Hi, I'd like you to take on a new hand price labeller. Small shops and supermarket staff use it to print a price on a sticky label and put it straight on the goods, hundreds of times a shift. One squeeze should give one label. We plan on 200,000 a year, and it has to cost us no more than about 5 euros to make and pack.

It must run the standard rolls: labels 21 x 12 mm, one line across, on a backing strip with a 2.6 mm feed hole every 12 mm on the centre line. Label and backing together are 0.15 mm thick. Rolls are 64 mm across on a 38.1 mm core, and depending on who slit them they are 21 to 22 mm wide. The price has eight characters, with at least 25 symbols to choose from at each place, and all of it has to land on the label, within 1 mm of the middle of its 12 mm height. The ink is the usual oil-based sort. Changing the price, the roll or the ink has to work without tools.

It lives in an apron pouch, so closed up it must go into 250 x 150 x 55 mm, and with a full roll it should stay under 300 g. Up to the moment it prints, the squeeze should take no more than 20 N at the fingers. Somebody will always squeeze at 100 N, and that mustn't hurt it. We have moulding for plastics and rubber, zinc casting, presses, wire and spring work, turning, plating, printing and an assembly line, and the usual catalogue suppliers for the rest.

The designer's answer:

**What settles the layout**

The roll is the largest thing inside, the pouch limits every direction, and the hand has to supply all the work within 20 N. The load cases are a normal squeeze, a 100 N squeeze, and the pull needed to peel and feed a strip.

**1. The roll stands between print head and hand**

Over the head, a 64 mm roll would bring the height to about 117 + 64 = 181 mm, against 150. Behind the grip it would add its 64 mm and two 2 mm walls to 222 mm, which makes 290 against 250. I put it in a tower above the feed mechanism. The gun is then 136 mm high, and the grip stays free.

**2. The squeeze prints, the release feeds**

Feeding during the squeeze would move the strip while the type comes down. So the lever only swings the head down and cocks a pawl, and a spring does the feeding on release. The lever turns 14 degrees on a 5 mm steel pin. The type is 91.6 mm from the pin and swings through 22 mm, down onto a fixed platen.

One degree after the type lands, the handle meets ribs in the grip. I estimate that this happens at 45 to 50 N. A harder squeeze then goes into the case.

**3. Type on bands, not on printing wheels**

A wheel with 25 characters, each 3.4 mm high with a 1 mm gap, is 110 / pi = 35 mm across, and it would stand right where the ink has to pass. A rubber band needs under 10 mm at the type, because it turns round a narrow anvil there. Its driving wheel sits 71 mm higher, away from the ink. Each band has 30 places.

Eight bands 1.7 mm wide at 2.2 mm pitch make 7 x 2.2 + 1.7 = 17.1 mm of print. The bands are nitrile rubber, for the oil-based ink, moulded onto a polyester cord that keeps their length.

**4. One knob sets all eight columns**

Eight separate finger wheels at a usable 8 mm each would be 64 mm wide, and the pouch allows 55. Instead, a selector shaft slides through the eight band wheels, and its lugs turn one at a time. A red pointer travels with it and clicks at every column.

**5. Pins pull the strip, so errors don't add up**

A friction roller that slips 0.1 mm a label is 1 mm out after ten. A wheel with pins takes the strip's own holes. Eight pins at 12 mm give a wheel of 30.4 mm and a step of 45 degrees.

Counted round the full circle, the lever's sector has 73 teeth and the pawl's pinion 18, so the pawl swings 14 x 73 / 18 = 56.8 degrees. That leaves 11.8 for play and for dropping behind the next tooth. Six pins would need 60 degrees, which these gears don't reach. A sprung detent holds the wheel between feeds, and a stop tooth on the lever catches it when the lever is let fly.

**6. The spring sits between feed force and hand force**

The return spring has 1.5 mm wire, 9 mm outside and 25 coils: 81,500 x 1.5^4 / (8 x 7.5^3 x 25) = 4.9 N/mm. It is 51 mm long free and is held at 62.0 to 65.7 mm, which gives 54 to 72 N.

- At the fingers, 83 mm from the pivot, that is 54 x 14.3 / 83 = 9 N at the start and 72 x 15.8 / 83 = 14 N where the type lands.
- At the pins, the weakest moment gives 54 x 14.3 / 4.06 / 15.2 = 12.5 N before losses. I estimate 8.7 N after friction and lifting the head, against up to 7.9 N for a stiff, rough strip.

A weaker spring would eat that reserve, and a stronger one the hand's.

**7. The strip's path**

The strip comes off the roll and down a chute, past a light brake leaf and round a guide roller, to the platen. The backing doubles back round the platen's edge and returns under the feed wheel. The stiffer label goes straight on, under a roller that stands 1.1 mm out of the nose and wipes it on.

The channel is 22.5 mm wide, and the roll has 22.4 mm between its holder and the case, so a 22 mm roll turns freely. For threading, the base swings down, and a finger on the leaf's tab opens the brake.

**8. The head inks itself on its way down**

An 8 mm foam roller, 19 mm wide, hangs on a sprung rocker below the type. The head rolls it across the type and pushes it aside. Discs of 8.6 mm at its ends run on the head's edges. The type stands 0.8 mm proud of those edges and the foam 0.3 mm below the discs, so the foam is squeezed 0.5 mm. The rocker is on the front door, which brings the ink roller out when it opens.

**9. ABS outside, acetal where things run**

A zinc case at half the wall would weigh about 6.6 / 1.05 / 2 = 3 times as much as one in 2 mm ABS, and it needs finishing. The 300 g and the 5 euros both decide for ABS. Feed wheel, pawl gear, latch, rollers and selector are acetal, which runs dry.

The cost aim also makes most shafts part of the shells, lets screws cut their own threads, and uses one roller design in both places.

**How the pieces are made**

- Shells: moulded ABS, pulled across the gun, with drafted walls and cored bosses.
- Lever, head, door, base, holder, knob and pointer: moulded ABS. Slides form the hinge bores of door and base, and the lever's channel.
- Feed parts, platen, latch, rollers, band wheels, selector and ink carrier: moulded acetal, with gates kept off the working faces.
- Bands: rubber pressed onto a wound cord, on a ribbed core.
- Brake leaf: stainless spring strip, blanked and bent.
- Springs: wound or bent from wire. Rocker axle: headed from wire and knurled.
- Ink sleeve: cut from porous tube and inked before fitting. Sticker: die-cut film.
- Bought: screws, washers, dowel pins and cord.

**Order of assembly**

1. Loop the bands over their wheels and the anvil in the head block. Add selector, pointer, knob and end plate.
2. Build the ink roller, and fit it to the door with rocker, axle and spring.
3. Lay the far shell down. Press in the pivot pin, then place the anchor pin and detent.
4. Push the return spring's pin through the lever. Nest feed wheel and pawl gear between the lever's arms, mark to mark, and lower them in together with the brake leaf.
5. Add latch, platen, both rollers, door, base and roll holder.
6. Close the near shell with six screws.
7. Hook the return spring on through the grip's open underside.
8. Screw the head between the lever's arms, load labels and test.

**Check against the brief**

- Pouch, 250 x 150 x 55 mm: met, 222 x 136 x 47 mm with lever and knob at rest.
- Under 300 g with a roll: met, 256 g.
- Squeeze up to 20 N: 14 N from the spring. The ink roller and pawl add a little, so to be tested.
- 100 N squeeze: to be tested. I estimate under 30 MPa in the lever, where ABS yields at 42. As a lasting load it bears only 80 to 110 N, so its weakest section must be thickened until the low end clears 100 N.
- Eight characters, 25 symbols: eight bands of 30 places give the room, but the pads are still plain in the model. The characters have to be drawn.
- Print on the label's width: to be tested. A centred strip leaves 1.8 mm beside the type, but only a few tenths are left when strip and head lie hard to opposite sides.
- Within 1 mm of the middle: estimated at 0.35 mm, to be tested.
- Rolls of 21 to 22 mm: met, 22.4 mm of room.
- One squeeze, one label: to be tested. The feed's reserve is thin, and steps may scatter from 11.5 to 12.5 mm when slow and quick releases alternate. A short squeeze feeds nothing. If a rough strip stalls, the return spring must get stronger, within the hand's 20 N.
- No tools for price, roll or ink: met, all open by hand.
- 5 euros: not costed. The choices in 9 serve it, but pieces, tooling, assembly and packing must be priced at 200,000 a year.
- Hundreds of labels a shift: not shown. Fatigue of the springs and sprung leaves, and wear of the teeth, have to be worked out and run on test.

Weak spots still open, to be settled before release:

- The open roll holder yields at about 20 N sideways. Its plate needs stiffening at the barrel.
- Forcing the open door or base past its stop with 15 to 20 N can break a peg. The 3.1 and 3.6 mm pegs must get thicker.
- The sector's teeth reach about 44 MPa if the wheel is jammed solid and the lever is forced open. That is over the 42 of ABS, so they need more width or a stronger plastic.
- ABS near oil-based ink needs a soak test. If it cracks, door and head change to another plastic.

design.py (build123d, millimetres) builds the pieces and their assembly, and ends with product, the parts list, where each made piece names the folder of its shop programs. Its other words: bodies: what moves as one, the first standing still; joins: how the copies of a body hold; joints: a tree, each at 0 in the pose drawn; holds_by: the pair that keeps a setting, or hand, or load; flexible: thin and springy; stops: copies that meet at the end of a range; couples: gears, screws, belts and cables; followers: pushed along until they touch; springs: their two ends; order: each copy with the way it comes from, and how far; show: about six seconds of the product at work; prop: only held or worked on; pushed: stays until it is moved on; bends: pressed aside as the other moves; in_place: wound, tied or threaded where it sits; limbs: a latch, tab or flap that bends as part of its piece; yearly: how many are made in a year; spec: the ratings, loads, sizes and flows of such a product; turn: leaves its place by turning; aside: pushed off its place meanwhile. Part 1 of 2:

FILE: design.py
"""Hand price labeller: one line of eight characters on labels of 21 x 12 mm."""
from functools import cache
from math import acos, asin, atan2, cos, degrees, dist, hypot, pi, radians, sin, tan

from build123d import *


def polar(r, angle, centre=(0, 0)):
    return centre[0] + r * cos(radians(angle)), centre[1] + r * sin(radians(angle))


def turned(point, angle, centre=(0, 0)):
    """A point (x, z) of a piece that leans back by angle and has its origin at centre."""
    return polar(hypot(*point), degrees(atan2(point[1], point[0])) - angle, centre)


def minus(a, b):
    return a[0] - b[0], a[1] - b[1]


# Pairs are (x, z) in the side view. A level is a distance from the middle plane.
wall, slope, fine_slope, play = 2, 1, 0.6, 0.3
label_w, label_pitch, paper, feed_hole = 21, 12, 0.15, 2.6  # the standard 21 x 12 label, with a feed hole on its centre line
channel = 22.5  # width of the strip's path
gate_room = 0.6  # in front of a gate, whose vestige stands up to 0.5 proud

# Shells
shell_half, edge_r = 18, 1.2
inside = shell_half - wall
rim_level, tower_rim_level, pad_level = 14.3, 13.6, 13.9
nose_top, ledge_top, tower_top = 82, 73, 135
bay_front, bay_rear, bay_floor, bay_r = 15.5, 50.5, 56, 5
lip_half, lip_top, lip_wall = 23, 68, 1.7
applicator, cross_bar = (24.3, 4.9), (53, 70.6)
roller_d, roller_half, ridges = 12, 13.6, 11
proud = roller_d / 2 - applicator[1]  # the applicator stands out under the nose; the gun rests on it and on the shells' heels
shell_outline = [(20.5, 0, 4), (129.5, -proud - 0.2, 2), (132.3, 60), (131, tower_top, 9), (83, tower_top, 13), (82.5, ledge_top, 5),
                 (bay_rear, ledge_top, 3), (bay_rear, bay_floor, bay_r), (bay_front, bay_floor, bay_r),
                 (bay_front, nose_top, 3), (0, nose_top, 2.6), (0, 49, 8)]
grip_half, grip_r, grip_end = 12.5, 9.5, 218.5
grip_outline = [(125, 49.7), (grip_end + 0.5, 58.8), (grip_end - 0.5, nose_top), (125, nose_top)]
stripes, stripe_pitch, stripe_top, stripe_drop, groove_w, groove_depth = 8, 4.15, 47.3, 7.5, 1, 0.35
boss_d, pad_d, screw_d, seat_d, seat_depth = 5.6, 8.4, 2.6, 5.4, 2.6
pilot_d, pilot_depth, clear_d, lead_in = 2.15, 10.5, 3, 0.5
nose_boss, tower_boss, waist_boss, grip_boss = (10, 77), (124.5, 129.5), (127.3, 77.5), (193, 70.5)
guide_roller, rear_dowel = (59.5, 19.8), (123, 24)
peg_d, base_peg_d, dowel_d = 3.1, 3.6, 2.6

# Lever and feed
pivot, stroke, pivot_d, pivot_length = (118, 54), 14, 5, 33
arm_in, arm_out, handle_half = 11.5, 14, 8
handle_top, overtravel = [(-1, 10), (103, -40)], 1  # so many degrees after the type has landed, the handle meets its stop in the grip
root_r = 2  # where the handle's walls and floor meet the last cross rib
spring_pin, spring_pin_d = (7, 14.5), 3  # from the pivot
module, sector_teeth, pinion_teeth, backlash, mesh_angle = 1, 73, 18, 0.2, 49
wheel_at = polar(module * (sector_teeth + pinion_teeth) / 2, mesh_angle + 180, pivot)
feed_pins, pin_h, pin_turn = 8, 1.6, 4  # so turned, the pins stop the middle of a label under the type
step = 360 / feed_pins
wheel_r = round(feed_pins * label_pitch / (2 * pi) - paper / 2, 1)
wheel_half, hub_d, layer, detent_w, wheel_axle_d, axle_play = 10.4, 9, 3, 5, 6, 0.08
pawl_lead = 3  # the pawl leads its teeth by the drive's play, so that it brings the wheel home against the strip's drag
# Pawl gear and feed wheel stand as a feed leaves them: pressed against their axle, and turned on until teeth, pawl and dog bear
gear_at, gear_turn = polar(axle_play, 180, wheel_at), 1.7
feed_at, feed_turn = polar(axle_play, 0, wheel_at), 0.4
ratchet_root, ratchet_tip = 13.5, 12.6
leaf_root, leaf_tip, leaf_z, leaf_t = -6, 9.3, -9.1, 1
detent_turn, detent_reach, nose_x, nose_r, detent_preload, notch_flank = 195, 10, 8.3, 1.2, 0.4, 28
dog_in, dog_h, dog_span, dog_slant = 13.6, 3, 16, 24  # a dog's face lies along the path of the lever's stop tooth
spring_od, spring_wire, spring_coils, spring_to, anchor_length = 9, 1.5, 25, (184, 70), 20
spring_from = (pivot[0] + spring_pin[0], pivot[1] + spring_pin[1])
spring_angle = degrees(atan2(*minus(spring_to, spring_from)[::-1]))
spring_length = round(dist(spring_to, spring_from) + spring_pin_d, 1)  # inside the hooks, which bear on the far sides of their pins
spring_start = polar(-spring_pin_d / 2, spring_angle, spring_from)
shell_screws, posts = [nose_boss, applicator, waist_boss, tower_boss], [guide_roller, cross_bar, rear_dowel]

# Print head, from the knob's axis; its window and pointer lean back further
knob_at, head_lean, top_lean = (34, 101), 3, 9
head_half, head_in, type_drop = arm_in, 8.9, 73
head_outline = [(-11, 14.7, 4), (-12, -14, 60), (-9.5, -34), (-5, 0.8 - type_drop, 2), (5, 0.8 - type_drop, 2), (12, -30, 40), (11.8, 11.1, 3)]
ledge_drop, mount_at, case_screw_at, case_pilot_d = 34, (0, -40.5), (8.6, 8.3), 1.8
mount_level = arm_out - 1.2  # the floor of the arm's sunk slot
spigot_at, spigot_d = (0, -58), 2  # locates the end plate
columns, column_pitch, band_w, band_t, pad_h, pad_length, lug_h, pads = 8, 2.2, 1.7, 0.6, 0.6, 3.4, 0.7, 30
column_y = [(k - (columns - 1) / 2) * column_pitch for k in range(columns)]
band_wheel_r, band_wheel_w, notches, tooth_h, rim_r, rim_t = 6.5, 2.18, 8, 0.45, 7.1, 0.35
wheel_gate_r, gate_groove_w = 5, 1.4
anvil_half, anvil_h, anvil_r, divider_h = 2.5, 2.6, 0.8, 0.45
cord_d = 0.2
band_stretch = 0.2  # a band is stretched on, to about 1.5 N; it is drawn as moulded, so far into its wheel and its anvil
anvil_drop = type_drop - lug_h - band_t - pad_h
shaft_d, stub_d, hex_af, lug_r, lug_half, shaft_tip, shaft_step, shaft_end = 7, 5.4, 4.6, 4.6, 0.55, 12, 10, 20.6
selector_travel = head_in - lug_half - column_y[0]
frame_x, frame_w, frame_under, frame_t, frame_tip, frame_end = -1.8, 12, 9, 1.8, 16, 2.8
frame_play, frame_lead, frame_lead_length = 0.2, 0.8, 1.4  # the end plate's slot has a funnel on its inner side
prong_x, prong_w, prong_z, prong_h = 0.3, 2, -10, 3
yoke_t, knob_d, knob_end, flutes, cap_d, cap_h = 3.8, 15.5, 24, 28, 13, 3.3
knob_from, knob_seat = head_half + yoke_t + 0.15, shaft_end + 1.5

# Platen: lies square under the type at the end of the stroke
print_at = turned(minus(turned((0, -type_drop), head_lean, knob_at), pivot), -stroke, pivot)
platen_lean = head_lean - stroke
tenon_from, tenon_to, platen_t, socket_level = -3, 6.5, 3.6, 13
crest_x, peel_x, peel_z, peel_t, lip_x, lip_in = -4, -7.5, -1.9, 0.7, -5.9, 8.3
chute_x, chute_r, chute_t, chute_half, chute_rise, chute_length = 22, 10, 1.8, 8.3, 90 + platen_lean, 22.5
mouth_length, mouth_flare, trough_from, trough_rise, trough_h = 4.5, 35, 19, 11, 1.8
chute_face = turned((chute_x, chute_r - paper), platen_lean, print_at)[0] + chute_r

# Brake leaf: lies on its ears, and presses the strip onto the chute with about 1.4 N
brake_at, brake_t, brake_w, ear_half, ear_w, brake_r = (50, 28), 0.2, 14, 15.7, 6.5, 2
brake_stem, brake_rise, brake_lip, brake_flare, brake_preload = 12, 70, 30.5, 28, 8
release_from, release_in, release_out, release_r = 19, 4.5, 10.5, 2  # the lip ends in a release tab, level with the case's rim
ear_taper, ear_lead, ear_lead_length, angle_t, angle_level = (1.5, 2), 1, 1.5, 1.5, 8  # the ears' tips, and the shells' angles that take them
brake_reach = chute_face - paper - brake_at[0] - brake_stem - brake_r - brake_t
brake_tongue = brake_reach / cos(radians(brake_rise))
nip_z = brake_at[1] + brake_r + brake_t + brake_tongue * sin(radians(brake_rise))

# Ink door, from its hinge
door_at, door_half, door_front, door_knee, door_top, barrel_r = (19, 13), 14, -18.8, 37, 68.5, 2.7
tab_r, tab_x, slit_y, tongue_half = 5.6, 2.7, 6.4, 9.3
sticker_w, sticker_h, sticker_r, sticker_t, sticker_z = 22, 19, 1, 0.2, 51
ledge_x, ledge_z = 12.8, 73.3  # the square corner under the nose's boss that the door's fingers catch
axle, axle_d, axle_length, lug_in, lug_out = (-10.5, 51.5), 2, 30, 9, 11.6
axle_at = (door_at[0] + axle[0], door_at[1] + axle[1])
rocker_length, rocker_angle, rocker_in, rocker_out, tail, tail_r = 48.5, 31, 11.9, 13.7, 8, 2.18
ink_at = turned((0, -rocker_length), -rocker_angle, axle_at)
ink_d, ink_w, ink_bore, disc_d, disc_t, disc_seat, journal_d, throat = 8, 19, 3.4, 8.6, 2.2, 3.4, 3, 2.5
coil_r, coil_wire, coil_turns, coil_pitch, coil_leg, coil_preload = 2, 0.7, 5, 0.8, 13, 35

# Base and latch
base_at, base_front, base_end, base_half = (121.5, 4.5), 37, 129.3, 14
latch_at, latch_travel, tab_t, tab_half, tab_from, tab_to = (52, 6), 5, 3, 22.3, -1.5, 7.5
bar_w, bar_h, spring_seat = 4, 3, 70
rib_front = (81, 5.4)  # the base's ribs begin low, so that the liner runs nearly straight onto the wheel
latch_spring_od, latch_spring_wire, latch_spring_coils, latch_spring_free = 3.4, 0.35, 12, 19

# Roll and its holder
roll_at, roll_d, core_d = (96.5, 96), 64, 38.1  # the standard 1.5 inch core
holder_in, holder_out, holder_r, seam_y = 11.2, 13.4, 5.2, -4
roll_hub = minus(roll_at, tower_boss)
roll_rib_level = holder_in  # a roll up to 22 wide turns freely between the holder's plate and the near shell's ribs
flange_r, hub_length, hub_ring, nib_h, holder_nib = 22, 22, 10, 1.8, minus((84.9, 96), tower_boss)


def side(level=0):
    """The side view, so far toward the viewer."""
    return Plane.XZ.offset(level)


def outline(corners, mode=Mode.ADD):
    """A polygon for the open sketch; a third number rounds that corner."""
    face = Face(Wire.make_polygon([c[:2] for c in corners]))
    for c in corners:
        if len(c) > 2:
            face = face.fillet_2d(c[2], [face.vertices().sort_by_distance((*c[:2], 0))[0]])
    add(face, mode=mode)


def box(x0, x1, y0, y1, mode=Mode.ADD):
    outline([(x0, y0), (x1, y0), (x1, y1), (x0, y1)], mode)


def discs(d, *places, mode=Mode.ADD):
    with Locations(*places):
        Circle(d / 2, mode=mode)


def both_sides(half):
    return [*half, *[(-c[0], *c[1:]) for c in half[::-1]]]


def drafted(part, amount, angle=slope, mode=Mode.ADD):
    """Extrudes the last sketch with draft; its faces stay true planes and cones."""
    start = part.pending_face_planes[0]
    start = Plane(start.origin, z_dir=start.z_dir * amount)
    prisms = extrude(amount=amount, mode=Mode.PRIVATE).solids()
    add([p.draft([f for f in p.faces() if abs(f.normal_at().dot(start.z_dir)) < 0.5], start, angle) for p in prisms], mode=mode)


def axle_bore(y):
    """The bore of what turns on the feed wheel's drafted axle, at this y."""
    return wheel_axle_d + 2 * axle_play - 2 * (inside - y) * tan(radians(fine_slope))


def gear_teeth(count, angles):
    """Involute teeth at these angles, for the open sketch."""
    pitch = module * count / 2
    base, root, tip = pitch * cos(radians(20)), pitch - 1.25 * module, pitch + module
    involute = lambda r: tan(acos(base / r)) - acos(base / r)
    half = lambda r: degrees((pi * module - backlash) / (4 * pitch) + involute(pitch) - involute(r))
    low = max(base, root)
    for a in angles:
        flanks = [[polar(r, a + s * half(r)) for r in (low, pitch, tip)] for s in (1, -1)]
        feet = [flanks[0][0], polar(root - 0.5, a + half(low)), polar(root - 0.5, a - half(low)), flanks[1][0]]
        add(Face(Wire([*(Edge.make_three_point_arc(*f) for f in flanks), Edge.make_line(flanks[0][2], flanks[1][2]), *Wire.make_polygon(feet, close=False).edges()])))


def stripe(line, shift=(0, -groove_w)):
    outline([*line, *[(x + shift[0], z + shift[1]) for x, z in line[::-1]]])


def handle_edge(x):
    """The upper edge of the lever's handle, so far behind the pivot."""
    (x0, z0), (x1, z1) = handle_top
    return x, z0 + (z1 - z0) * (x - x0) / (x1 - x0)


# ---- Shells

@cache
def shell_outside():
    """The outer form of a shell, on the viewer's side."""
    with BuildPart() as grip:
        with BuildSketch(side()):
            outline(grip_outline)
        drafted(grip, grip_half)
        fillet(grip.faces().sort_by(Axis.Y)[0].edges().sort_by(Axis.Z)[-1], grip_r)
        fillet([e for e in grip.faces().sort_by(Axis.X)[-1].edges() if e.center().Y < -1 and e.center().Z > 60], 1.5)
    with BuildPart() as lip:  # flares out round the head's bay
        with BuildSketch(side(inside)):
            for gap, mode in ((0.45 + lip_wall, Mode.ADD), (0.45, Mode.SUBTRACT)):
                outline([(bay_front - gap, lip_top + 5), (bay_front - gap, bay_floor - gap, bay_r + gap),
                         (bay_rear + gap, bay_floor - gap, bay_r + gap), (bay_rear + gap, lip_top + 5)], mode)
        drafted(lip, lip_half - inside)
        with BuildSketch(Plane.YZ):
            outline([(-inside, lip_top + 4), (-lip_half - 1, bay_floor - 2), (-lip_half - 1, 90), (-inside, 90)])
        extrude(amount=60, mode=Mode.SUBTRACT)
    with BuildPart() as body:
        with BuildSketch(side()):
            outline(shell_outline)
        drafted(body, shell_half)
        fillet(body.faces().sort_by(Axis.Y)[0].edges(), edge_r)
        add([grip.part, lip.part])
        with BuildSketch(side(shell_half)):
            for k in range(stripes):
                z = stripe_top - k * stripe_pitch
                stripe([(10.5 + 1.7 * k, z), (47.5 + 0.4 * k, z), (64 + 0.6 * k, z - stripe_drop), (124, z - stripe_drop)])
            stripe([(9.8, stripe_top), (22.1, 17.3)], (1.1, 0))
            stripe([(19, 9.2), (24, 15.3), (38, 15.3)], (0.4, -groove_w))
            outline([(91, 49), (91.5, 129.5, 8), (120, 129.5), (120, 128.5), (92.5, 128.5, 7), (92, 49)])
            outline([(58, 53.5), (86, 53.5), (84, 64), (56, 64)])  # sunk panels
            box(99, 118.5, 56.5, 121.5)
        extrude(amount=-groove_depth, mode=Mode.SUBTRACT)
        with BuildSketch(side(shell_half)):  # the latch's window
            box(latch_at[0], latch_at[0] + tab_t + latch_travel, latch_at[1] + tab_from - 0.2, latch_at[1] + tab_to + 0.2)
        extrude(amount=-wall, mode=Mode.SUBTRACT)
    return body.part


@cache
def screw_seats():
    with BuildPart() as seats:
        for level, end, places in ((shell_half, 0, shell_screws), (shell_half, pad_level, [wheel_at]), (grip_half, 0, [grip_boss])):
            with BuildSketch(side(level - seat_depth)):
                discs(seat_d, *places)
            extrude(amount=seat_depth + 1)
            with BuildSketch(side(end)):
                discs(clear_d, *places)
            drafted(seats, level - seat_depth - end, -fine_slope)
    return seats.part


@cache
def shell_half_common():
    # What both shells share
    with BuildPart() as grip_room:
        with BuildSketch(side()):
            outline([(120, 48), (grip_end - 1.2, 48), (grip_end - 2.4, nose_top - wall), (120, nose_top - wall)])
        drafted(grip_room, grip_half - wall)
        fillet(grip_room.faces().sort_by(Axis.Y)[0].edges().sort_by(Axis.Z)[-1], grip_r - wall)
    with BuildPart() as gusset:  # ties the grip's lower edge to the side wall
        with BuildSketch(side(inside)):
            outline([(122, 49.8), (145, 52), (145, 54), (122, 51.8)])
        drafted(gusset, handle_half + 1.2 - inside, fine_slope)
        with BuildSketch(Plane.XY):
            outline([(122, -inside - 1), (131, -inside - 1), (131, 1 - grip_half), (145, 1 - grip_half), (134, -handle_half - 1), (130, -handle_half - 1)])
        extrude(amount=60, mode=Mode.INTERSECT)
    with BuildPart() as grip_ribs:  # the handle's stop, tied to the grip's roof, and the seat of the spring's anchor
        with BuildSketch(side(grip_half - wall)):
            (x0, z0), (x1, z1) = (turned(handle_edge(x), -stroke - overtravel, pivot) for x in (37, 46))
            outline([(x0, z0), (x1, z1), (x1, nose_top), (x1 - 1.4, nose_top), (x1 - 1.4, z1 + wall), (x0 + 1.4, z0 + wall), (x0 + 1.4, nose_top), (x0, nose_top)])
            discs(spring_pin_d + 3.2, spring_to)
        drafted(grip_ribs, spring_od / 2 + 0.5 + wall - grip_half, fine_slope)
        add(shell_outside(), mode=Mode.INTERSECT)
    with BuildPart() as shell:
        add(shell_outside())
        with BuildSketch(side()):
            outline(shell_outline)
            offset(amount=-wall, kind=Kind.INTERSECTION)
        drafted(shell, inside, mode=Mode.SUBTRACT)
        add(grip_room.part, mode=Mode.SUBTRACT)
        openings = [(rim_level, [(-5, -5), (140, -5), (140, 8.5), (100, 8.5), (cross_bar[0], 60), (cross_bar[0], 90), (10.7, 90), (10.7, 78), (2.6, 78), (2.6, 90), (-5, 90)]),
                    (tower_rim_level, [(45, 66), (120, 66), (120, 121), (140, 121), (140, 140), (45, 140)]),
                    (inside, [(22, 50), (44, 50), (44, 60), (22, 60)]),  # lets the head's screw down
                    (inside, [(-2, 60), (5, 60), (5, 64), (-2, 64)]),  # lets the rocker's axle out
                    (12.4, [(125, 32), (140, 32), (140, 49.5), (125, 49.5)])]  # for the lever
        for level, corners in openings:
            with BuildSketch(side()):
                outline(corners)
            drafted(shell, level, mode=Mode.SUBTRACT)
        add(gusset.part)
        with BuildSketch(Plane.XY.offset(nose_top - 3)):  # for the door's thumb tab
            discs(2 * tab_r + 2 * play, (tab_x, 0))
            outline([(0, 0), (0, -tab_r - 0.6), (tab_x + 0.6, -tab_r - 0.25), (tab_x, 0)])
        extrude(amount=4, mode=Mode.SUBTRACT)
        with BuildSketch(side(inside)):
            discs(pad_d, *shell_screws, wheel_at)
        extrude(amount=pad_level - inside)
        with BuildSketch(side(inside)):
            discs(boss_d, *shell_screws, *posts)
            box(nose_boss[0] - 0.9, nose_boss[0] + 0.6, nose_boss[1], nose_top - 1)
            box(ledge_x - 2, ledge_x + 0.1, ledge_z - 0.1, nose_boss[1])  # the ledge for the door's catch
            box(spring_seat - 1.2, spring_seat + 1.6, latch_at[1] - 2.8, latch_at[1] + 2.8)
        drafted(shell, -inside, fine_slope)
        with BuildSketch(side(inside)):  # strips the liner off the wheel
            outline([polar(wheel_r + 0.6, -38, wheel_at), (112, 9.9), (112, 11.7), polar(wheel_r + 0.6, -30, wheel_at)])
        drafted(shell, 2.5 - inside, fine_slope)
        with BuildSketch(side(grip_half - wall)):
            discs(pad_d, grip_boss)
        extrude(amount=pad_level - inside)
        with BuildSketch(side(grip_half - wall)):
            discs(boss_d, grip_boss)
        drafted(shell, wall - grip_half, fine_slope)
        add(grip_ribs.part)
        with BuildSketch(side(anchor_length / 2 + 0.2)):
            discs(spring_pin_d + 0.1, spring_to)
        extrude(amount=-anchor_length / 2, mode=Mode.SUBTRACT)
        with BuildSketch(side(inside)):  # two angles hold the brake leaf's ear
            (x, z), rear, top, t = brake_at, brake_at[0] + ear_w + 0.2, brake_at[1] + brake_t, angle_t
            outline([(x - t, top + t), (x - t, z - t), (x + t, z - t), (x + t, z), (x, z), (x, top + t)])
            outline([(rear + t, z - t), (rear + t, top + t), (rear - t, top + t), (rear - t, top), (rear, top), (rear, z - t)])
        drafted(shell, angle_level - inside, fine_slope)
        with BuildSketch(side(angle_level)):  # their ends are a funnel, which finds the ear as the case is shut
            box(x - ear_lead, rear + ear_lead, z - ear_lead, top + ear_lead)
        drafted(shell, ear_lead_length, degrees(atan2(ear_lead, ear_lead_length)), Mode.SUBTRACT)
        with BuildSketch(side(inside)):  # a rib backs the chute
            box(chute_face + chute_t, chute_face + chute_t + 1.3, z - 1, z + 4)
        drafted(shell, 9 - inside, fine_slope)
        with BuildSketch(Plane.YZ.offset(spring_seat)):  # the latch spring's pocket
            discs(latch_spring_od + 0.2, (0, latch_at[1]))
        extrude(amount=-2, mode=Mode.SUBTRACT)
        with BuildSketch(side(inside)):  # seats of the pivot, the door and the base; the latch's lower rail
            discs(pivot_d + 4.5, pivot)
            discs(peg_d + 1.2, door_at)
            discs(base_peg_d + 1.2, base_at)
            box(latch_at[0] - 1, spring_seat, 1, latch_at[1] + tab_from - 0.2)
            box(46.5, 47.7, 35, bay_floor - 1)  # guides the lever's arm back past the bay's rim
        extrude(amount=rim_level - inside)
        with BuildSketch(side(inside)):  # the latch's upper rail
            box(latch_at[0] - 1, spring_seat, latch_at[1] + tab_to + 0.2, guide_roller[1] - 2)
        extrude(amount=pad_level - inside)
        with BuildSketch(side(rim_level)):
            discs(peg_d, door_at)
            discs(base_peg_d, base_at)
        extrude(amount=-3)
        chamfer(shell.edges(Select.LAST).group_by(Axis.Y)[-1], lead_in)
        with BuildSketch(side(inside)):  # the platen's socket
            outline([turned(p, platen_lean, print_at) for p in tenon(1.5)])
            box(37.5, 39, 1, 4)
            box(44.5, 46, 1, 5)
            outline([turned(p, platen_lean, print_at) for p in tenon(0.1)], Mode.SUBTRACT)
        extrude(amount=socket_level - inside)
    return shell.part


def make_near_shell():
    with BuildPart() as ribs:  # ramped ribs keep the roll on its hub
        with BuildSketch(side(inside)), Locations(roll_at), GridLocations(0, core_d - 4, 1, 2):
            Rectangle(26, 1.3)
        drafted(ribs, roll_rib_level - inside, fine_slope)
        with BuildSketch(Plane.XY.offset(roll_at[1])):
            outline([(83, -tower_rim_level - 0.3), (87.5, 0.3 - roll_rib_level), (83, 0.3 - roll_rib_level)])
        extrude(amount=core_d, both=True, mode=Mode.SUBTRACT)
    with BuildPart() as shell:
        add([shell_half_common(), ribs.part])
        add(screw_seats(), mode=Mode.SUBTRACT)
        with BuildSketch(side(pivot_length / 2 + 0.2)):
            discs(pivot_d + 0.15, pivot)
        extrude(amount=-3, mode=Mode.SUBTRACT)
        with Locations(side(rim_level)), Locations(pivot):  # leads the pivot pin in
            Cone(pivot_d / 2 + lead_in, pivot_d / 2, lead_in, align=(Align.CENTER, Align.CENTER, Align.MIN), mode=Mode.SUBTRACT)
        with BuildSketch(side()):
            discs(dowel_d + play, *posts)
        drafted(shell, inside, fine_slope, Mode.SUBTRACT)
    return shell.part


def post_cores():
    # Core the bosses and posts out from the far side
    with BuildPart() as cores:
        for depth, places in ((inside, [*posts, wheel_at]), (inside - pilot_depth + 0.5, shell_screws)):
            with BuildSketch(side(-shell_half)):
                discs(clear_d, *places)
            drafted(cores, depth, fine_slope)
    return cores.part

def make_far_shell():
    with BuildPart() as shell:
        add(shell_half_common().mirror(Plane.XZ))
        with BuildSketch(side()):
            discs(pilot_d, *shell_screws, grip_boss)
        drafted(shell, -pilot_depth, fine_slope, Mode.SUBTRACT)
        with BuildSketch(side(-inside)):  # the axle of detent, feed wheel and pawl gear spans the case
            discs(wheel_axle_d, wheel_at)
        drafted(shell, inside + pad_level, fine_slope)
        with BuildSketch(side(pad_level)):
            discs(pilot_d, wheel_at)
        drafted(shell, -pad_level, fine_slope, Mode.SUBTRACT)
        with BuildSketch(side(-pivot_length / 2)):  # the pivot pin is pressed in
            discs(pivot_d - 0.05, pivot)
        extrude(amount=3, mode=Mode.SUBTRACT)
        with BuildSketch(side()):  # dowels locate the near shell
            discs(dowel_d, *posts)
        extrude(amount=3)
        chamfer(shell.edges(Select.LAST).group_by(Axis.Y)[0], lead_in)
        add(post_cores(), mode=Mode.SUBTRACT)
        with BuildSketch(side(-inside)):  # holds the detent
            discs(peg_d, polar(detent_reach, detent_turn, wheel_at))
        drafted(shell, inside - wheel_half - play, fine_slope)
        with BuildSketch(side(-inside)):  # the shut roll holder rests on this rib
            way = degrees(atan2(*roll_hub[::-1])) + 90
            with Locations(Location(polar(flange_r + 3, way, roll_at), way)):
                Rectangle(6, 1.5)
        drafted(shell, inside - holder_in - 0.7, fine_slope)
    return shell.part


# ---- Lever and feed

def on_lever(point):
    """A point of the head, from the lever's pivot."""
    return minus(turned(point, head_lean, knob_at), pivot)


@cache
def lever_hollow():
    """The channel in the handle, and the room between the arms."""
    top, floor = 22, -56
    arm_gap = arm_in + (top + 1) * tan(radians(fine_slope))
    with BuildPart() as trough:
        with BuildSketch(Plane.XY.offset(top)):
            plan = [(-4, arm_gap), (1, arm_gap), (10.2, 5.3), (50, 5.5), (80, 6.5), (101.6, 6.5)]  # the handle's walls thicken toward its root
            outline([*plan, *[(x, -y) for x, y in plan[::-1]]])
            for front, rear in ((3.2, 6), (10.2, 12.2)):  # cross ribs brace the step from the arms to the handle
                box(front, rear, -20, 20, Mode.SUBTRACT)
        drafted(trough, floor - top, fine_slope)
        with BuildSketch(side()):  # the floor tapers up to the last rib
            outline([(-9, -15.2), (11, -18.2), (11, -16.4), (28, -22.2), (42, -25.6), (74.8, -36.2), (98.6, -52.9), (110, -52.9), (110, top), (-9, top)])
        extrude(amount=20, both=True, mode=Mode.INTERSECT)
        root = trough.solids().sort_by(Axis.X)[-1].faces().sort_by(Axis.X)[0]
        fillet(root.edges().sort_by(Axis.Z)[:-1], root_r)
    with BuildPart() as hollow:
        with BuildSketch(Plane.XY.offset(top)):
            box(-100, 110, -arm_gap, arm_gap)
        drafted(hollow, floor - top, fine_slope)
        with BuildSketch(side()):
            outline([(-101, -40), (-6.6, -40), (-6, 9), (-1, 9), (111, -45.4), (111, top), (-101, top)])
        extrude(amount=20, both=True, mode=Mode.INTERSECT)
        add(trough.part)
    return hollow.part


def make_lever():
    with BuildPart() as lever:
        with BuildSketch(side()):
            outline([(-11, -17), (12, -20.5, 60), (42, -27.8, 100), (74, -38.3, 6), (98.5, -pivot[1] - proud, 4), (104.2, -pivot[1] - proud, 2), *handle_top[::-1], (-11, 10)])
        drafted(lever, arm_out, fine_slope)
        with BuildSketch(Plane.XY):
            outline([(3, -arm_out), (12, -handle_half, 5), (110, -handle_half), (110, -20), (3, -20)])
        extrude(amount=60, both=True, mode=Mode.SUBTRACT)
        with BuildSketch(side(arm_in - 1)):  # the arm, with the ear for the spring's pin
            rest = cross_bar[1] - boss_d / 2 - pivot[1] + 0.05
            outline([(*on_lever((-8.5, -ledge_drop)), 1), (-93, -1.5, 2), (-48, -4.5, 100), (-16, -16.3, 20), (2, -17), (2, 11), (-9, 11.5),
                     (-60, rest), (-68, rest), on_lever((13, -ledge_drop))])
        extrude(amount=arm_out - arm_in + 1)
        with BuildSketch(side(arm_in)):
            discs(8, spring_pin)
            outline([(-9, 11.5), (-9, 5), (2, 5), (3, 9.5, 2), polar(4, -80, spring_pin), polar(4, 115, spring_pin)])
        extrude(amount=arm_out - arm_in)
        with BuildSketch(side(arm_out)):  # sunk slot for the head's screw
            with Locations(Location(on_lever((1.5, mount_at[1])), -head_lean)):
                SlotOverall(14, 7)
        extrude(amount=mount_level - arm_out, mode=Mode.SUBTRACT)
        mirror(about=Plane.XZ)
        with BuildSketch(side(arm_in - 1)):  # the gear sector on the near arm, blended into it at both ends
            angles = [mesh_angle + 180 + k * 360 / sector_teeth for k in range(-4, 2)]
            root = module * (sector_teeth / 2 - 1.25)
            Circle(root)
            outline([(0, 0), *[polar(45, a) for a in (angles[0] - 3, angles[-1] + 3)]], Mode.INTERSECT)
            outline([(-54, -3), (-35, -8.6, 12), polar(root, angles[0] - 3), polar(root, angles[-1] + 3), (-9.5, -17, 7), (2, -17), (2, 0)])
            gear_teeth(sector_teeth, angles)
        extrude(amount=arm_out - arm_in + 1)
        with BuildSketch(side(1 - arm_in)):  # the stop tooth on the far arm meets a dog of the feed wheel as the feed ends
            hub = minus(wheel_at, pivot)
            tip = polar(dog_in - 0.1, 0.8, hub)
            outline([(-30, -10), (-14.5, -19, 8), polar(wheel_r + 1, 17, hub), polar(dog_in - 0.1, 13, hub), tip, (*polar(6, -dog_slant, tip), 2), (-9.5, -17, 3.5), (2, -17), (2, 0)])
        extrude(amount=arm_in - arm_out - 1)
        with BuildSketch(side(arm_out)):  # timing mark
            discs(1, polar(root - 1, mesh_angle + 180))
        extrude(amount=-0.3, mode=Mode.SUBTRACT)
        add(lever_hollow(), mode=Mode.SUBTRACT)
        with BuildSketch(side()):
            discs(pivot_d + 0.2, (0, 0))
            discs(spring_pin_d + 0.2, spring_pin)
            with Locations(Location(on_lever(mount_at), -head_lean)):
                SlotOverall(clear_d + 1, clear_d)
        extrude(amount=20, both=True, mode=Mode.SUBTRACT)
    return lever.part


def make_feed_wheel():
    # Pins on the rim take the liner's holes. The near pocket is a ratchet; the far one has the detent's notches, and dogs stand on its rim
    with BuildPart() as wheel:
        for way in (1, -1):
            with BuildSketch(side()):
                Circle(wheel_r)
            drafted(wheel, way * wheel_half, fine_slope)
        with BuildSketch(side(wheel_half)):
            face = leaf_tip + 0.05  # the teeth's faces stand square to the pawl
            foot, crest = (-degrees(acos(face / r)) for r in (ratchet_root, ratchet_tip))
            with BuildLine():
                for a in range(0, 360, 360 // feed_pins):
                    ThreePointArc(polar(ratchet_tip, a + crest - step), polar(ratchet_root - 0.2, a + foot - 20), polar(ratchet_root, a + foot))
                    Line(polar(ratchet_root, a + foot), polar(ratchet_tip, a + crest))
            make_face()
        drafted(wheel, 1 - wheel_half, fine_slope, Mode.SUBTRACT)
        with BuildSketch(side(-wheel_half)):
            Circle(ratchet_tip)
            seat = (nose_x, leaf_z + detent_preload)
            apex, flank = hypot(*seat) + nose_r / cos(radians(notch_flank)), 2.4 * tan(radians(notch_flank))
            for k in range(feed_pins):
                a = degrees(atan2(*seat[::-1])) + detent_turn + k * step
                outline([turned(p, -a) for p in ((apex, 0), (apex - flank, 2.4), (apex - flank, -2.4))])
        drafted(wheel, wheel_half - 1, fine_slope, Mode.SUBTRACT)
        with BuildSketch(side(-wheel_half)):
            dog = [(dog_in, 0), polar(1.5, -dog_slant, (dog_in, 0)), polar(wheel_r - 0.2, -dog_span), polar(dog_in, -dog_span)]
            for k in range(feed_pins):
                outline([turned(p, k * step) for p in dog])
        drafted(wheel, -dog_h, fine_slope)
        for length in (wheel_half + 0.1 - layer, detent_w - wheel_half - 0.1):
            with BuildSketch(side()):
                Circle(hub_d / 2)
            drafted(wheel, length, fine_slope)
        with BuildSketch(side(-wheel_half)):
            Circle(axle_bore(wheel_half) / 2)
        drafted(wheel, 2 * wheel_half, fine_slope, Mode.SUBTRACT)
        with Locations(*[Rot(0, k * step - pin_turn, 0) * Pos(0, 0, wheel_r + pin_h - 1) for k in range(feed_pins)]):
            Cone(feed_hole / 2, 0.6, 2)
    return wheel.part


def sprung_leaf(tip, thickness):
    # Hub, spoke and a straight leaf
    Circle(hub_d / 2)
    low, high = leaf_z - thickness / 2, leaf_z + thickness / 2
    outline([(tip, high), (tip, low), (leaf_root - 2.6, low, 2.3), (leaf_root - 2.6, -2.5), (-3, 1), (-1.5, -3.5), (leaf_root, -5.2), (leaf_root, high, 0.6)])


def make_pawl_gear():
    # Swung by the lever's sector; its leaf drives the wheel
    with BuildPart() as gear:
        with BuildSketch(side()):
            angles = [mesh_angle - pawl_lead + (k + 0.5) * 360 / pinion_teeth for k in range(-2, 5)]
            root = module * (pinion_teeth / 2 - 1.25)
            Circle(root)
            outline([(0, 0), *[polar(15, a) for a in (angles[0] - 8, angles[3], angles[-1] + 8)]], Mode.INTERSECT)
            Circle(hub_d / 2)
            gear_teeth(pinion_teeth, angles)
        extrude(amount=layer)
        with BuildSketch(side(-layer)):
            sprung_leaf(leaf_tip, leaf_t)
        extrude(amount=layer)
        with BuildSketch(side(-layer)):
            Circle(axle_bore(layer - wheel_half - play) / 2)
        drafted(gear, 2 * layer, fine_slope, Mode.SUBTRACT)
        with BuildSketch(side(layer)):  # timing mark: it faces the sector's
            discs(1, polar(root - 1.2, mesh_angle - pawl_lead))
        extrude(amount=-0.3, mode=Mode.SUBTRACT)
    return gear.part


def make_detent():
    # Pegged to the far shell; its round nose presses into a notch of the wheel and holds it both ways. It is drawn as moulded
    with BuildPart() as detent:
        with BuildSketch(side(-layer)):
            Circle(hub_d / 2)
            SlotCenterPoint((detent_reach / 2, 0), (detent_reach, 0), 6)
        extrude(amount=layer)
        with BuildSketch(side()):
            sprung_leaf(nose_x, leaf_t + 0.05)
            discs(2 * nose_r, (nose_x, leaf_z))
        drafted(detent, detent_w, fine_slope)
        with BuildSketch(Plane.XY.offset(leaf_z)):  # a lead-in for the wheel
            outline([(nose_x + r, y - detent_w) for r, y in ((nose_r - lead_in, 0), (nose_r, 2 * lead_in), (nose_r, 0))])
        revolve(axis=Axis((nose_x, 0, leaf_z), (0, 1, 0)), revolution_arc=110, mode=Mode.SUBTRACT)
        with BuildSketch(side(-layer)):
            Circle(axle_bore(wheel_half + layer) / 2)
        drafted(detent, layer + detent_w, fine_slope, Mode.SUBTRACT)
        with BuildSketch(side()):
            discs(peg_d + 0.1, (detent_reach, 0))
        extrude(amount=-layer, mode=Mode.SUBTRACT)
    return detent.part


def tenon(gap=0):
    top = -paper
    return [(tenon_from - gap, top + gap), (tenon_to + gap, top + gap), (tenon_to + gap, top - platen_t - gap), (tenon_from - gap, top - platen_t - gap)]


def chute(gap, start=tenon_to, rise=chute_length):
    """The line along which the strip comes down to the platen, so far under the chute's face."""
    r = chute_r + gap
    bend_end = polar(r, chute_rise - 90, (chute_x, chute_r - paper))
    return [(start, -paper - gap), (chute_x + r * tan(radians(chute_rise / 2)), -paper - gap, r), polar(rise, chute_rise, bend_end)]


def chute_with_mouth(gap):
    line = chute(gap, rise=chute_length - gap * tan(radians(mouth_flare / 2)))
    return [*line[:2], (*line[2], 3 - gap), polar(mouth_length, chute_rise - mouth_flare, line[2])]


lip_under = [(lip_x, 0.7), (peel_x - 0.2, peel_z + 0.55), (peel_x - 0.7, peel_z + 0.55)]
lip_over = [(peel_x - 0.7, 0), (lip_x - 0.8, 1.7), (lip_x, 1.7)]


def make_platen():
    # A chute leads the strip in; it is printed on the flat, and two lips hold its margins down at the edge where the liner peels off
    nose = [(tenon_to, -paper), (crest_x, -paper, 4), (peel_x, peel_z), (peel_x, peel_z - peel_t), (tenon_from, -paper - platen_t), (tenon_to, -paper - platen_t)]
    with BuildPart() as lead:
        with BuildSketch(Plane.XY.offset(-paper - chute_t)):
            box(0, 60, -chute_half, chute_half)
        drafted(lead, 60, fine_slope)
        with BuildSketch(side()):
            outline([*chute_with_mouth(0), *chute_with_mouth(chute_t)[::-1]])
        extrude(amount=chute_half + 1, both=True, mode=Mode.INTERSECT)
    with BuildPart() as path:
        with BuildSketch(Plane.XY.offset(-paper)):
            box(0, 60, -channel / 2, channel / 2)
        drafted(path, 30, -fine_slope)
        with BuildSketch(side()):
            outline([*chute(0, 0), (0, 50)])
        extrude(amount=channel, both=True, mode=Mode.INTERSECT)
    with BuildPart() as trough:  # its walls keep the strip in line round the bend
        with BuildSketch(Plane.XY.offset(-paper - chute_t)):
            box(trough_from, 60, -socket_level, socket_level)
        drafted(trough, 30, fine_slope)
        with BuildSketch(side()):
            outline([*chute(-trough_h, rise=trough_rise), *chute(chute_t, rise=trough_rise)[::-1]])
        extrude(amount=channel, both=True, mode=Mode.INTERSECT)
        add(path.part, mode=Mode.SUBTRACT)
    with BuildPart() as platen:
        with BuildSketch(side()):
            outline(nose)
        extrude(amount=socket_level - play)
        with BuildSketch(side(lip_in)):
            box(peel_x - 1, lip_x, -5, 0)
        extrude(amount=socket_level, mode=Mode.SUBTRACT)
        with BuildSketch(side(socket_level - play)):
            outline([*lip_under, *lip_over])
        extrude(amount=lip_in + play - socket_level)
        with BuildSketch(side(socket_level - play)):
            outline([(lip_x, peel_z - 1), (peel_x - 0.7, peel_z - peel_t), *lip_over])
        extrude(amount=channel / 2 + play - socket_level)
        with BuildSketch(side()):
            outline(tenon())
        extrude(amount=inside - gate_room)  # the gate is on a tenon's end; the shoulders locate the platen between the sockets
        mirror(about=Plane.XZ)
        add([lead.part, trough.part])
    return platen.part


def brake_blank(end):
    """The tapered ears and the tongue, in the flat; it ends in these corners."""
    inset, shoulder = ear_taper[0], ear_half - ear_taper[1]
    half = [(0, shoulder, 1), (inset, ear_half, 1), (ear_w - inset, ear_half, 1), (ear_w, shoulder, 1), (ear_w, brake_w / 2, 1)]
    return [*half, *end, *[(x, -y, r) for x, y, r in half[::-1]]]


def brake_lip_corners(start=0):
    """The lip and its release tab, in the flat."""
    corners = [(4, brake_w / 2), (8, release_out), (brake_lip, release_out), (brake_lip, release_in), (release_from, release_in), (release_from, -brake_w / 2)]
    return [(start + x, y, release_r) for x, y in corners]


def make_brake_leaf():
    # A tongue of spring strip on two ears. A finger pushes its tab to the cross bar, which opens the nip, and a new strip slides down behind the lip
    with BuildPart() as leaf:
        with BuildSketch(side()):
            with BuildLine():
                stem = Line((0, brake_t / 2), (brake_stem, brake_t / 2))
                knee = JernArc(stem @ 1, stem % 1, brake_r + brake_t / 2, brake_rise)
                tongue = PolarLine(knee @ 1, brake_tongue, direction=knee % 1)
                nip = JernArc(tongue @ 1, tongue % 1, brake_r + brake_t / 2, brake_flare)
            trace(line_width=brake_t)
        extrude(amount=brake_w / 2, both=True)
        with BuildSketch():
            outline(brake_blank([(brake_stem, brake_w / 2), (brake_stem, -brake_w / 2)]))
        extrude(amount=brake_t)
        with BuildSketch(Plane(Location(at(tuple(nip @ 1)), (0, -brake_rise - brake_flare, 0)))):
            outline([(0, -brake_w / 2), (0, brake_w / 2), *brake_lip_corners()][::-1])
        extrude(amount=brake_t / 2, both=True)
    return leaf.part


def make_roller():
    # Ridged: one wipes the label on; the other turns the strip into the platen's chute
    with BuildPart() as roller:
        with BuildSketch(Plane.XY):
            half = [(boss_d / 2 + 0.15, roller_half - lead_in), (boss_d / 2 + 0.15 + lead_in, roller_half), (roller_d / 2, roller_half)]
            outline([(boss_d / 2, 0), *half, *[(r, -y) for r, y in half[::-1]]])
            with Locations((roller_d / 2 + 0.1, 0)), GridLocations(0, 2.2, 1, ridges):
                Circle(0.65, mode=Mode.SUBTRACT)
        revolve(axis=Axis.Y)
    return roller.part


# ---- Print head

def leaning(*corners):
    return [(*turned(c[:2], top_lean), *c[2:]) for c in corners]


def leaning_box(x0, x1, z0, z1, mode=Mode.ADD):
    outline(leaning((x0, z0), (x1, z0), (x1, z1), (x0, z1)), mode)


def frame_slot(gap, mode):
    leaning_box(frame_x - frame_w / 2 - gap, frame_x + frame_w / 2 + gap, frame_under - gap, frame_under + frame_t + gap, mode)


def gate_groove():
    # The ring in which the gate mark of the next band wheel runs round
    Circle(wheel_gate_r + gate_groove_w / 2)
    Circle(wheel_gate_r - gate_groove_w / 2, mode=Mode.SUBTRACT)


@cache
def head_side():
    """A side of the head, with the slot for the pointer and the gusseted ledge that rests on the lever's arm."""
    with BuildPart() as plate:
        with BuildSketch(side(head_in)):
            outline(head_outline)
            frame_slot(frame_play, Mode.SUBTRACT)
        extrude(amount=head_half - head_in)
        chamfer(plate.faces().sort_by(Axis.Y)[0].outer_wire().edges(), 0.4)
        with BuildSketch(side(head_half)):
            box(-8.5, 10.5, -ledge_drop, 1.5 - ledge_drop)
        extrude(amount=2.6)
        with BuildSketch(*[Plane.YZ.offset(x) for x in (-7.9, 1, 9.9)]):
            outline([(-head_half, 1.5 - ledge_drop), (-head_half - 2.6, 1.5 - ledge_drop), (-head_half, 6 - ledge_drop)])
        extrude(amount=0.6, both=True)
    return plate.part


click_x, click_t, click_root, click_top = 0.2, 2.2, -28, -8.3  # the leaf that clicks the pointer
click_y, click_depth, click_preload = (head_in + head_half) / 2, 0.8, 0.3  # its nib is drawn as moulded, so far into the notch


def make_head_block():
    with BuildPart() as block:
        add(head_side().mirror(Plane.XZ))
        with BuildSketch(side(-head_in)) as hood:
            outline(head_outline)
            with BuildSketch(mode=Mode.PRIVATE) as room:
                outline(head_outline)
                offset(amount=-1.7)
            add(room.sketch_local, mode=Mode.SUBTRACT)
            discs(5, case_screw_at)
            outline([(-20, 3), (0, 3), (0, -20), (20, -20), (20, -80), (-20, -80)], Mode.SUBTRACT)
            outline(leaning(*[(frame_x + x, z) for x, z in both_sides([(5.2, 5), (5.2, 11.8), (8.2, 14.8)])]), Mode.SUBTRACT)  # the window, with bevelled edges
            frame_slot(0.25, Mode.SUBTRACT)
        drafted(block, 2 * head_in, fine_slope)
        with BuildSketch(side(-head_in)):  # cradle for the wheels, on the rib that carries the anvil
            outline(both_sides([(anvil_half - 0.1, 1 - anvil_drop), (anvil_half - 0.1, anvil_h - anvil_drop), (1.2, anvil_h + 1.2 - anvil_drop), (1.2, -43), (3.2, -39.5),
                                (5.6, -5.2), (3.8, -5.2), (3.8, -9), (2.6, click_root), (1.5, -38)]))
            discs(5.8, mount_at)
            discs(4.6, spigot_at)
            Circle(rim_r + 0.02, mode=Mode.SUBTRACT)
        drafted(block, 2 * head_in, fine_slope)
        with BuildSketch(side(-head_in)):  # the anvil stays parallel; its flat backs one whole character, and the band's hinges lie on its corners
            outline(both_sides([(anvil_half, -anvil_drop, anvil_r), (anvil_half, anvil_h - anvil_drop)]))
        extrude(amount=2 * head_in)
        with BuildSketch(*[side(-y - band_wheel_w / 2) for y in column_y[:-1]]):  # dividers on its flanks keep the bands apart
            outline(both_sides([(anvil_half - 0.3, 0.5 - anvil_drop), (anvil_half + divider_h, 1.3 - anvil_drop), (anvil_half + divider_h, anvil_h - anvil_drop)]))
        extrude(amount=rim_t)
        with BuildSketch(side(-head_half)):
            Circle(shaft_d / 2 + 0.15)
            leaning_box(prong_x - prong_w / 2 - 0.15, prong_x + 2, prong_z - prong_h / 2 - 0.2, prong_z + prong_h / 2 + 1.3)
            outline([(-click_t / 2 - 1.3, click_root), (click_t / 2 + 1.4, click_root), (click_x + click_t + 1.3, click_top + 1), (-1.7, click_top + 1)])
            outline([(-click_t / 2, click_root), (click_t / 2, click_root), (click_x + click_t, click_top), (click_x, click_top)], Mode.SUBTRACT)
        extrude(amount=head_half - head_in, mode=Mode.SUBTRACT)
        with BuildSketch(side(-head_in)):
            gate_groove()
        extrude(amount=-gate_room, mode=Mode.SUBTRACT)
        with BuildSketch(Plane.XY.rotated((0, top_lean, 0)).offset(prong_z + 0.4)):
            face = prong_x + prong_w / 2
            tip = face - click_depth - click_preload
            foot = tip + click_y - head_in
            outline([(face + 1.1, head_in), (foot, head_in), (tip, click_y), (foot, head_half), (face + 1.1, head_half)])
        extrude(amount=0.9, both=True)
        for level in (head_in, -head_half):
            with BuildSketch(side(level)):
                discs(pilot_d, mount_at)
                discs(case_pilot_d, case_screw_at)
                discs(spigot_d + play, spigot_at)
            drafted(block, -level, fine_slope, Mode.SUBTRACT)
    return block.part


def make_end_plate():
    with BuildPart() as plate:
        add(head_side())
        with BuildSketch(Plane.YZ.rotated((0, top_lean, 0)).offset(frame_x)):  # finds the pointer's frame as the knob is pushed back in
            low, high, neck = frame_under - frame_play, frame_under + frame_t + frame_play, -head_in - frame_lead_length
            outline([(-head_in, low - frame_lead), (-head_in, high + frame_lead), (neck, high), (neck, low)])
        extrude(amount=frame_w / 2 + frame_play, both=True, mode=Mode.SUBTRACT)
        with BuildSketch(side(head_half)):  # the cap over the selector's tip
            Circle(cap_d / 2)
            box(-3.8, 2.8, -14.6, 0)
        drafted(plate, cap_h)
        with BuildSketch(side(head_in)):
            Circle(shaft_d / 2 + 0.17)
        drafted(plate, shaft_tip + 1 - head_in, fine_slope, Mode.SUBTRACT)
        with BuildSketch(side(head_half + cap_h)):
            box(-2.7, 1.6, -13.4, -6.6)
        drafted(plate, head_in - head_half - cap_h, fine_slope, Mode.SUBTRACT)
        with BuildSketch(side(head_half)):
            discs(4.5, case_screw_at)
        extrude(amount=-1.4, mode=Mode.SUBTRACT)
        with BuildSketch(side(head_half)):
            discs(2.4, case_screw_at)
            discs(clear_d, mount_at)
        extrude(amount=head_in - head_half, mode=Mode.SUBTRACT)
        with BuildSketch(side(head_in)):
            discs(spigot_d, spigot_at)
        extrude(amount=-3)
    return plate.part


def make_band_wheel():
    # Its teeth drive the band by the hinges' grooves; the rim parts it from the next band and runs in the cradle; notches in the bore take the selector's lugs
    with BuildPart() as wheel:
        with BuildSketch(side()):
            Circle(band_wheel_r)
            with PolarLocations(band_wheel_r - 0.2, notches, 180 / notches):
                Trapezoid(1.4, tooth_h + 0.2, 62, rotation=-90, align=(Align.CENTER, Align.MIN))
        extrude(amount=band_wheel_w / 2, both=True)
        with BuildSketch(side(-band_wheel_w / 2)):
            Circle(rim_r)
        extrude(amount=rim_t)
        with BuildSketch(side()):
            Circle(shaft_d / 2 + 0.12)
            with PolarLocations(lug_r - 0.8, notches):
                Rectangle(2, 1.5)
        extrude(amount=band_wheel_w, both=True, mode=Mode.SUBTRACT)
        with BuildSketch(side(band_wheel_w / 2)):
            gate_groove()
        extrude(amount=-gate_room, mode=Mode.SUBTRACT)
    return wheel.part

def band_loop(gap):
    """A line round wheel and anvil, so far from the band's back."""
    r, foot = band_wheel_r - band_stretch + gap, anvil_r - band_stretch + gap
    corner = (anvil_half - anvil_r, anvil_r - anvil_drop)
    run = degrees(atan2(*corner[::-1]) + acos((r - foot) / hypot(*corner)))
    left = lambda p: (-p[0], p[1])
    high, low, flat = polar(r, run), polar(foot, run, corner), polar(foot, -90, corner)
    turn = [flat, polar(foot, -45, corner), low]
    return Wire([Edge.make_line(left(flat), flat), Edge.make_three_point_arc(*turn), Edge.make_line(low, high),
                 Edge.make_three_point_arc(high, (0, r), left(high)), Edge.make_line(left(high), left(low)), Edge.make_three_point_arc(*map(left, turn[::-1]))])


@cache
def make_band_cord():
    # Moulded into the band, it keeps its length and its tension; it is drawn square
    with BuildPart() as cord:
        with BuildSketch(side()):
            add(Face(band_loop(lug_h + cord_d), [band_loop(lug_h)]))
        extrude(amount=cord_d / 2, both=True)
    return cord.part


def make_type_band():
    # Flat-backed blocks joined by thin hinges; each carries a character's pad, which is plain
    line = band_loop(lug_h)
    first = line.param_at_point((0, band_stretch - anvil_drop - lug_h, 0))

    def beside(k, along, out):
        u = (first + k / pads + along / line.length) % 1
        return tuple(line @ u + (line % u).cross(Vector(0, 0, out)))[:2]

    with BuildPart() as band:
        with BuildSketch(side()):
            add(Face(line, [band_loop(0)]))
            for k in range(pads):
                outline([beside(k + 0.5, *p) for p in both_sides([(0.95, -lug_h - 0.2), (0.3, 0.1)])], Mode.SUBTRACT)
            add(Face(band_loop(lug_h + band_t), [line]))
            for k in range(pads):
                along = line % (u := (first + k / pads) % 1)
                with Locations(Location(line @ u, degrees(atan2(along.Y, along.X)))):
                    Rectangle(pad_length, band_t + pad_h, align=(Align.CENTER, Align.MAX))
        extrude(amount=band_w / 2, both=True)
        add(make_band_cord(), mode=Mode.SUBTRACT)
    return band.part


def make_selector():
    # Slides through the wheels; four pointed lugs find the notches of one wheel and turn it
    with BuildPart() as lugs:
        with BuildSketch(Plane.YZ.shift_origin((0, column_y[0], 0))):
            outline(both_sides([(lug_half - 0.35, 0.6), (lug_half, 0.25), (lug_half, -0.25), (lug_half - 0.35, -0.6)]))
        extrude(amount=lug_r, both=True)
    with BuildPart() as shaft:
        with BuildSketch(side(shaft_tip)):
            Circle(shaft_d / 2)
        extrude(amount=-shaft_tip - head_half)
        chamfer(shaft.edges().sort_by(Axis.Y)[0], 0.8)
        with BuildSketch(side(-head_half)):
            Circle(stub_d / 2)
        extrude(amount=head_half - knob_from)
        with BuildSketch(side(-head_half)):
            RegularPolygon(hex_af / 2, 6, major_radius=False)
        extrude(amount=head_half - shaft_end)
        add([lugs.part, lugs.part.rotate(Axis.Y, 90)])
        for level, bore in ((shaft_tip, 3.6), (-shaft_end, case_pilot_d)):
            with BuildSketch(side(level)):
                Circle(bore / 2)
            drafted(shaft, -shaft_step - level, fine_slope, Mode.SUBTRACT)
    return shaft.part


def make_pointer():
    """A frame under the head's window, a yoke round the selector, and a notched prong for the click."""
    top, tip = frame_under + frame_t, -frame_tip
    with BuildPart() as pointer:
        with BuildSketch(Plane.XY.offset(frame_under)):
            box(-11, 6, head_half, head_half + yoke_t)
        drafted(pointer, prong_z - prong_h / 2 - frame_under, fine_slope)
        with BuildSketch(Plane.XY.offset(frame_under)):
            box(-11, 6, head_half, head_half + yoke_t)
        extrude(amount=frame_t)
        with BuildSketch(side(-head_half)):
            outline([(-10, top, 1), (-10, frame_under), (-8.5, -3, 6), (-2, prong_z - prong_h / 2), (3.6, prong_z - prong_h / 2), (4.8, frame_under), (4.8, top, 1)])
            Circle(stub_d / 2 + 0.15, mode=Mode.SUBTRACT)
        extrude(amount=-yoke_t, mode=Mode.INTERSECT)
        with BuildSketch(Plane.XY.offset(frame_under)):
            front, rear = frame_x - frame_w / 2, frame_x + frame_w / 2
            outline([(front, head_half), (front, tip, 1), (rear, tip, 1), (rear, head_half)])
            mark = [(front + 2.2, column_y[0] - 1.2), (front + 3.8, column_y[0] - 0.2), (front + 3.8, column_y[0] + 0.2), (front + 2.2, column_y[0] + 1.2)]
            outline([(front + 2.2, head_half), (rear - 2.2, head_half), (rear - 2.2, tip + frame_end), (front + 2.2, tip + frame_end), *mark], Mode.SUBTRACT)
        extrude(amount=frame_t)
        with BuildSketch(Plane.XY.offset(prong_z)):
            face = prong_x + prong_w / 2
            box(face - prong_w, face, tip + 1.8, head_half + 1)
            for k in range(columns):
                y = click_y - k * column_pitch
                outline([(face, y - click_depth), (face - click_depth, y), (face, y + click_depth)], Mode.SUBTRACT)
        extrude(amount=prong_h / 2, both=True)
    return pointer.part


def make_knob():
    length = knob_end - knob_from
    with BuildPart() as knob:
        with BuildSketch(side()):
            Circle(knob_d / 2)
            with PolarLocations(knob_d / 2 + 0.25, flutes, 180 / flutes):
                Circle(0.65, mode=Mode.SUBTRACT)
        drafted(knob, -length)
        with BuildSketch(Plane.XY):
            outline([(knob_d / 2 - 1, length), (knob_d / 2, length), (knob_d / 2, length - 1)])
        revolve(axis=Axis.Y, mode=Mode.SUBTRACT)
        with BuildSketch(side()):  # cored; its socket takes the selector's hexagon, and a sunk screw holds it on
            Circle(knob_d / 2 - 1.9)
            Circle(4, mode=Mode.SUBTRACT)
        drafted(knob, 1.8 - length, mode=Mode.SUBTRACT)
        with BuildSketch(side()):
            RegularPolygon(hex_af / 2 + 0.1, 6, major_radius=False)
        extrude(amount=knob_from - shaft_end, mode=Mode.SUBTRACT)
        with Locations(Plane((0, length, 0), z_dir=(0, 1, 0))):
            CounterBoreHole(1.2, 2.3, knob_end - knob_seat, knob_end - shaft_end)
    return knob.part


# ---- Ink door

door_back = door_front + wall
catch_z, catch_t, catch_in, catch_out, catch_h = 59, 1.1, 2.2, 7.8, 1  # two fingers click behind the ledge under the nose's boss; the head's sides pass outside them


def door_gap():
    """The room between the door's lugs, and between its fingers."""
    with BuildPart() as gap:
        with BuildSketch(Plane.YZ):
            outline(both_sides([(lug_in + 0.3, 40), (lug_in + 0.3, catch_z - 2), (catch_in + 0.1, catch_z - 2), (catch_in + 0.1, 70)]))
        drafted(gap, door_front)
    return gap.part


def make_ink_door():
    with BuildPart() as fittings:  # lugs for the rocker's axle and the click fingers
        with BuildSketch(side()):
            outline([(door_back - 1, axle[1] - 3.5), (axle[0] + 2.6, axle[1] - 2.6, 2.5), (axle[0] + 2.6, axle[1] + 2.6, 2.5), (door_back - 1, axle[1] + 3.5)])
        extrude(amount=lug_out, both=True)
        with BuildSketch(side()):  # the nib holds with a face of 60 degrees, and goes in on a ramp of 30
            foot, top = ledge_x - door_at[0] - 0.1, catch_t + catch_h
            crest = foot + catch_h / tan(radians(60))
            outline([(x, catch_z + z) for x, z in ((door_back - 1, 0), (crest + 2.4, 0), (crest + 2.4, 0.9), (crest + 0.3, top), (crest, top), (foot, catch_t), (door_back - 1, catch_t))])
        extrude(amount=catch_out, both=True)
        add(door_gap(), mode=Mode.SUBTRACT)
    with BuildPart() as door:
        with BuildSketch(side()):
            outline([(door_front, door_knee), (door_back, door_knee), (door_back, door_top), (door_front, door_top, 1.9)])
            Circle(barrel_r)
        extrude(amount=door_half, both=True)
        with BuildSketch(side()):  # the tongue follows the nose down to the hinge
            outline([(door_front, door_knee), (-1.1, 0), (2.2, 0), (door_back, door_knee + 0.4), (door_front, door_knee + 0.4)])
        extrude(amount=tongue_half, both=True)
        with BuildSketch(Plane.XY.offset(door_top)):
            discs(2 * tab_r, (tab_x - door_at[0], 0))
            box(-30, door_back, -10, 10, Mode.SUBTRACT)
            box(door_back, tab_x - door_at[0], -tab_r, tab_r)
        extrude(amount=-1.6)
        add(fittings.part)
        with BuildSketch(Plane.YZ.offset(door_front)):
            with Locations((slit_y, door_top), (-slit_y, door_top)):
                SlotOverall(10, 1.5, rotation=90)
        extrude(amount=wall, mode=Mode.SUBTRACT)
        with BuildSketch(Plane.YZ.offset(door_front)), Locations((0, sticker_z)):
            RectangleRounded(sticker_w + 1, sticker_h + 1, 1.5)
        extrude(amount=sticker_t, mode=Mode.SUBTRACT)
        with BuildSketch(Plane(((door_front - 1.1) / 2, 0, door_knee / 2), x_dir=(0, 1, 0), z_dir=(-door_knee, 0, door_front + 1.1))):
            Circle(6)
            Circle(4.8, mode=Mode.SUBTRACT)
        drafted(door, 0.3, 35)
        with BuildSketch(side()):
            discs(axle_d - 0.01, axle)
        extrude(amount=door_half, both=True, mode=Mode.SUBTRACT)
        for way in (1, -1):
            with BuildSketch(side(way * door_half)):
                Circle(peg_d / 2 + 0.15)
            drafted(door, -way * door_half, fine_slope, Mode.SUBTRACT)
    return door.part
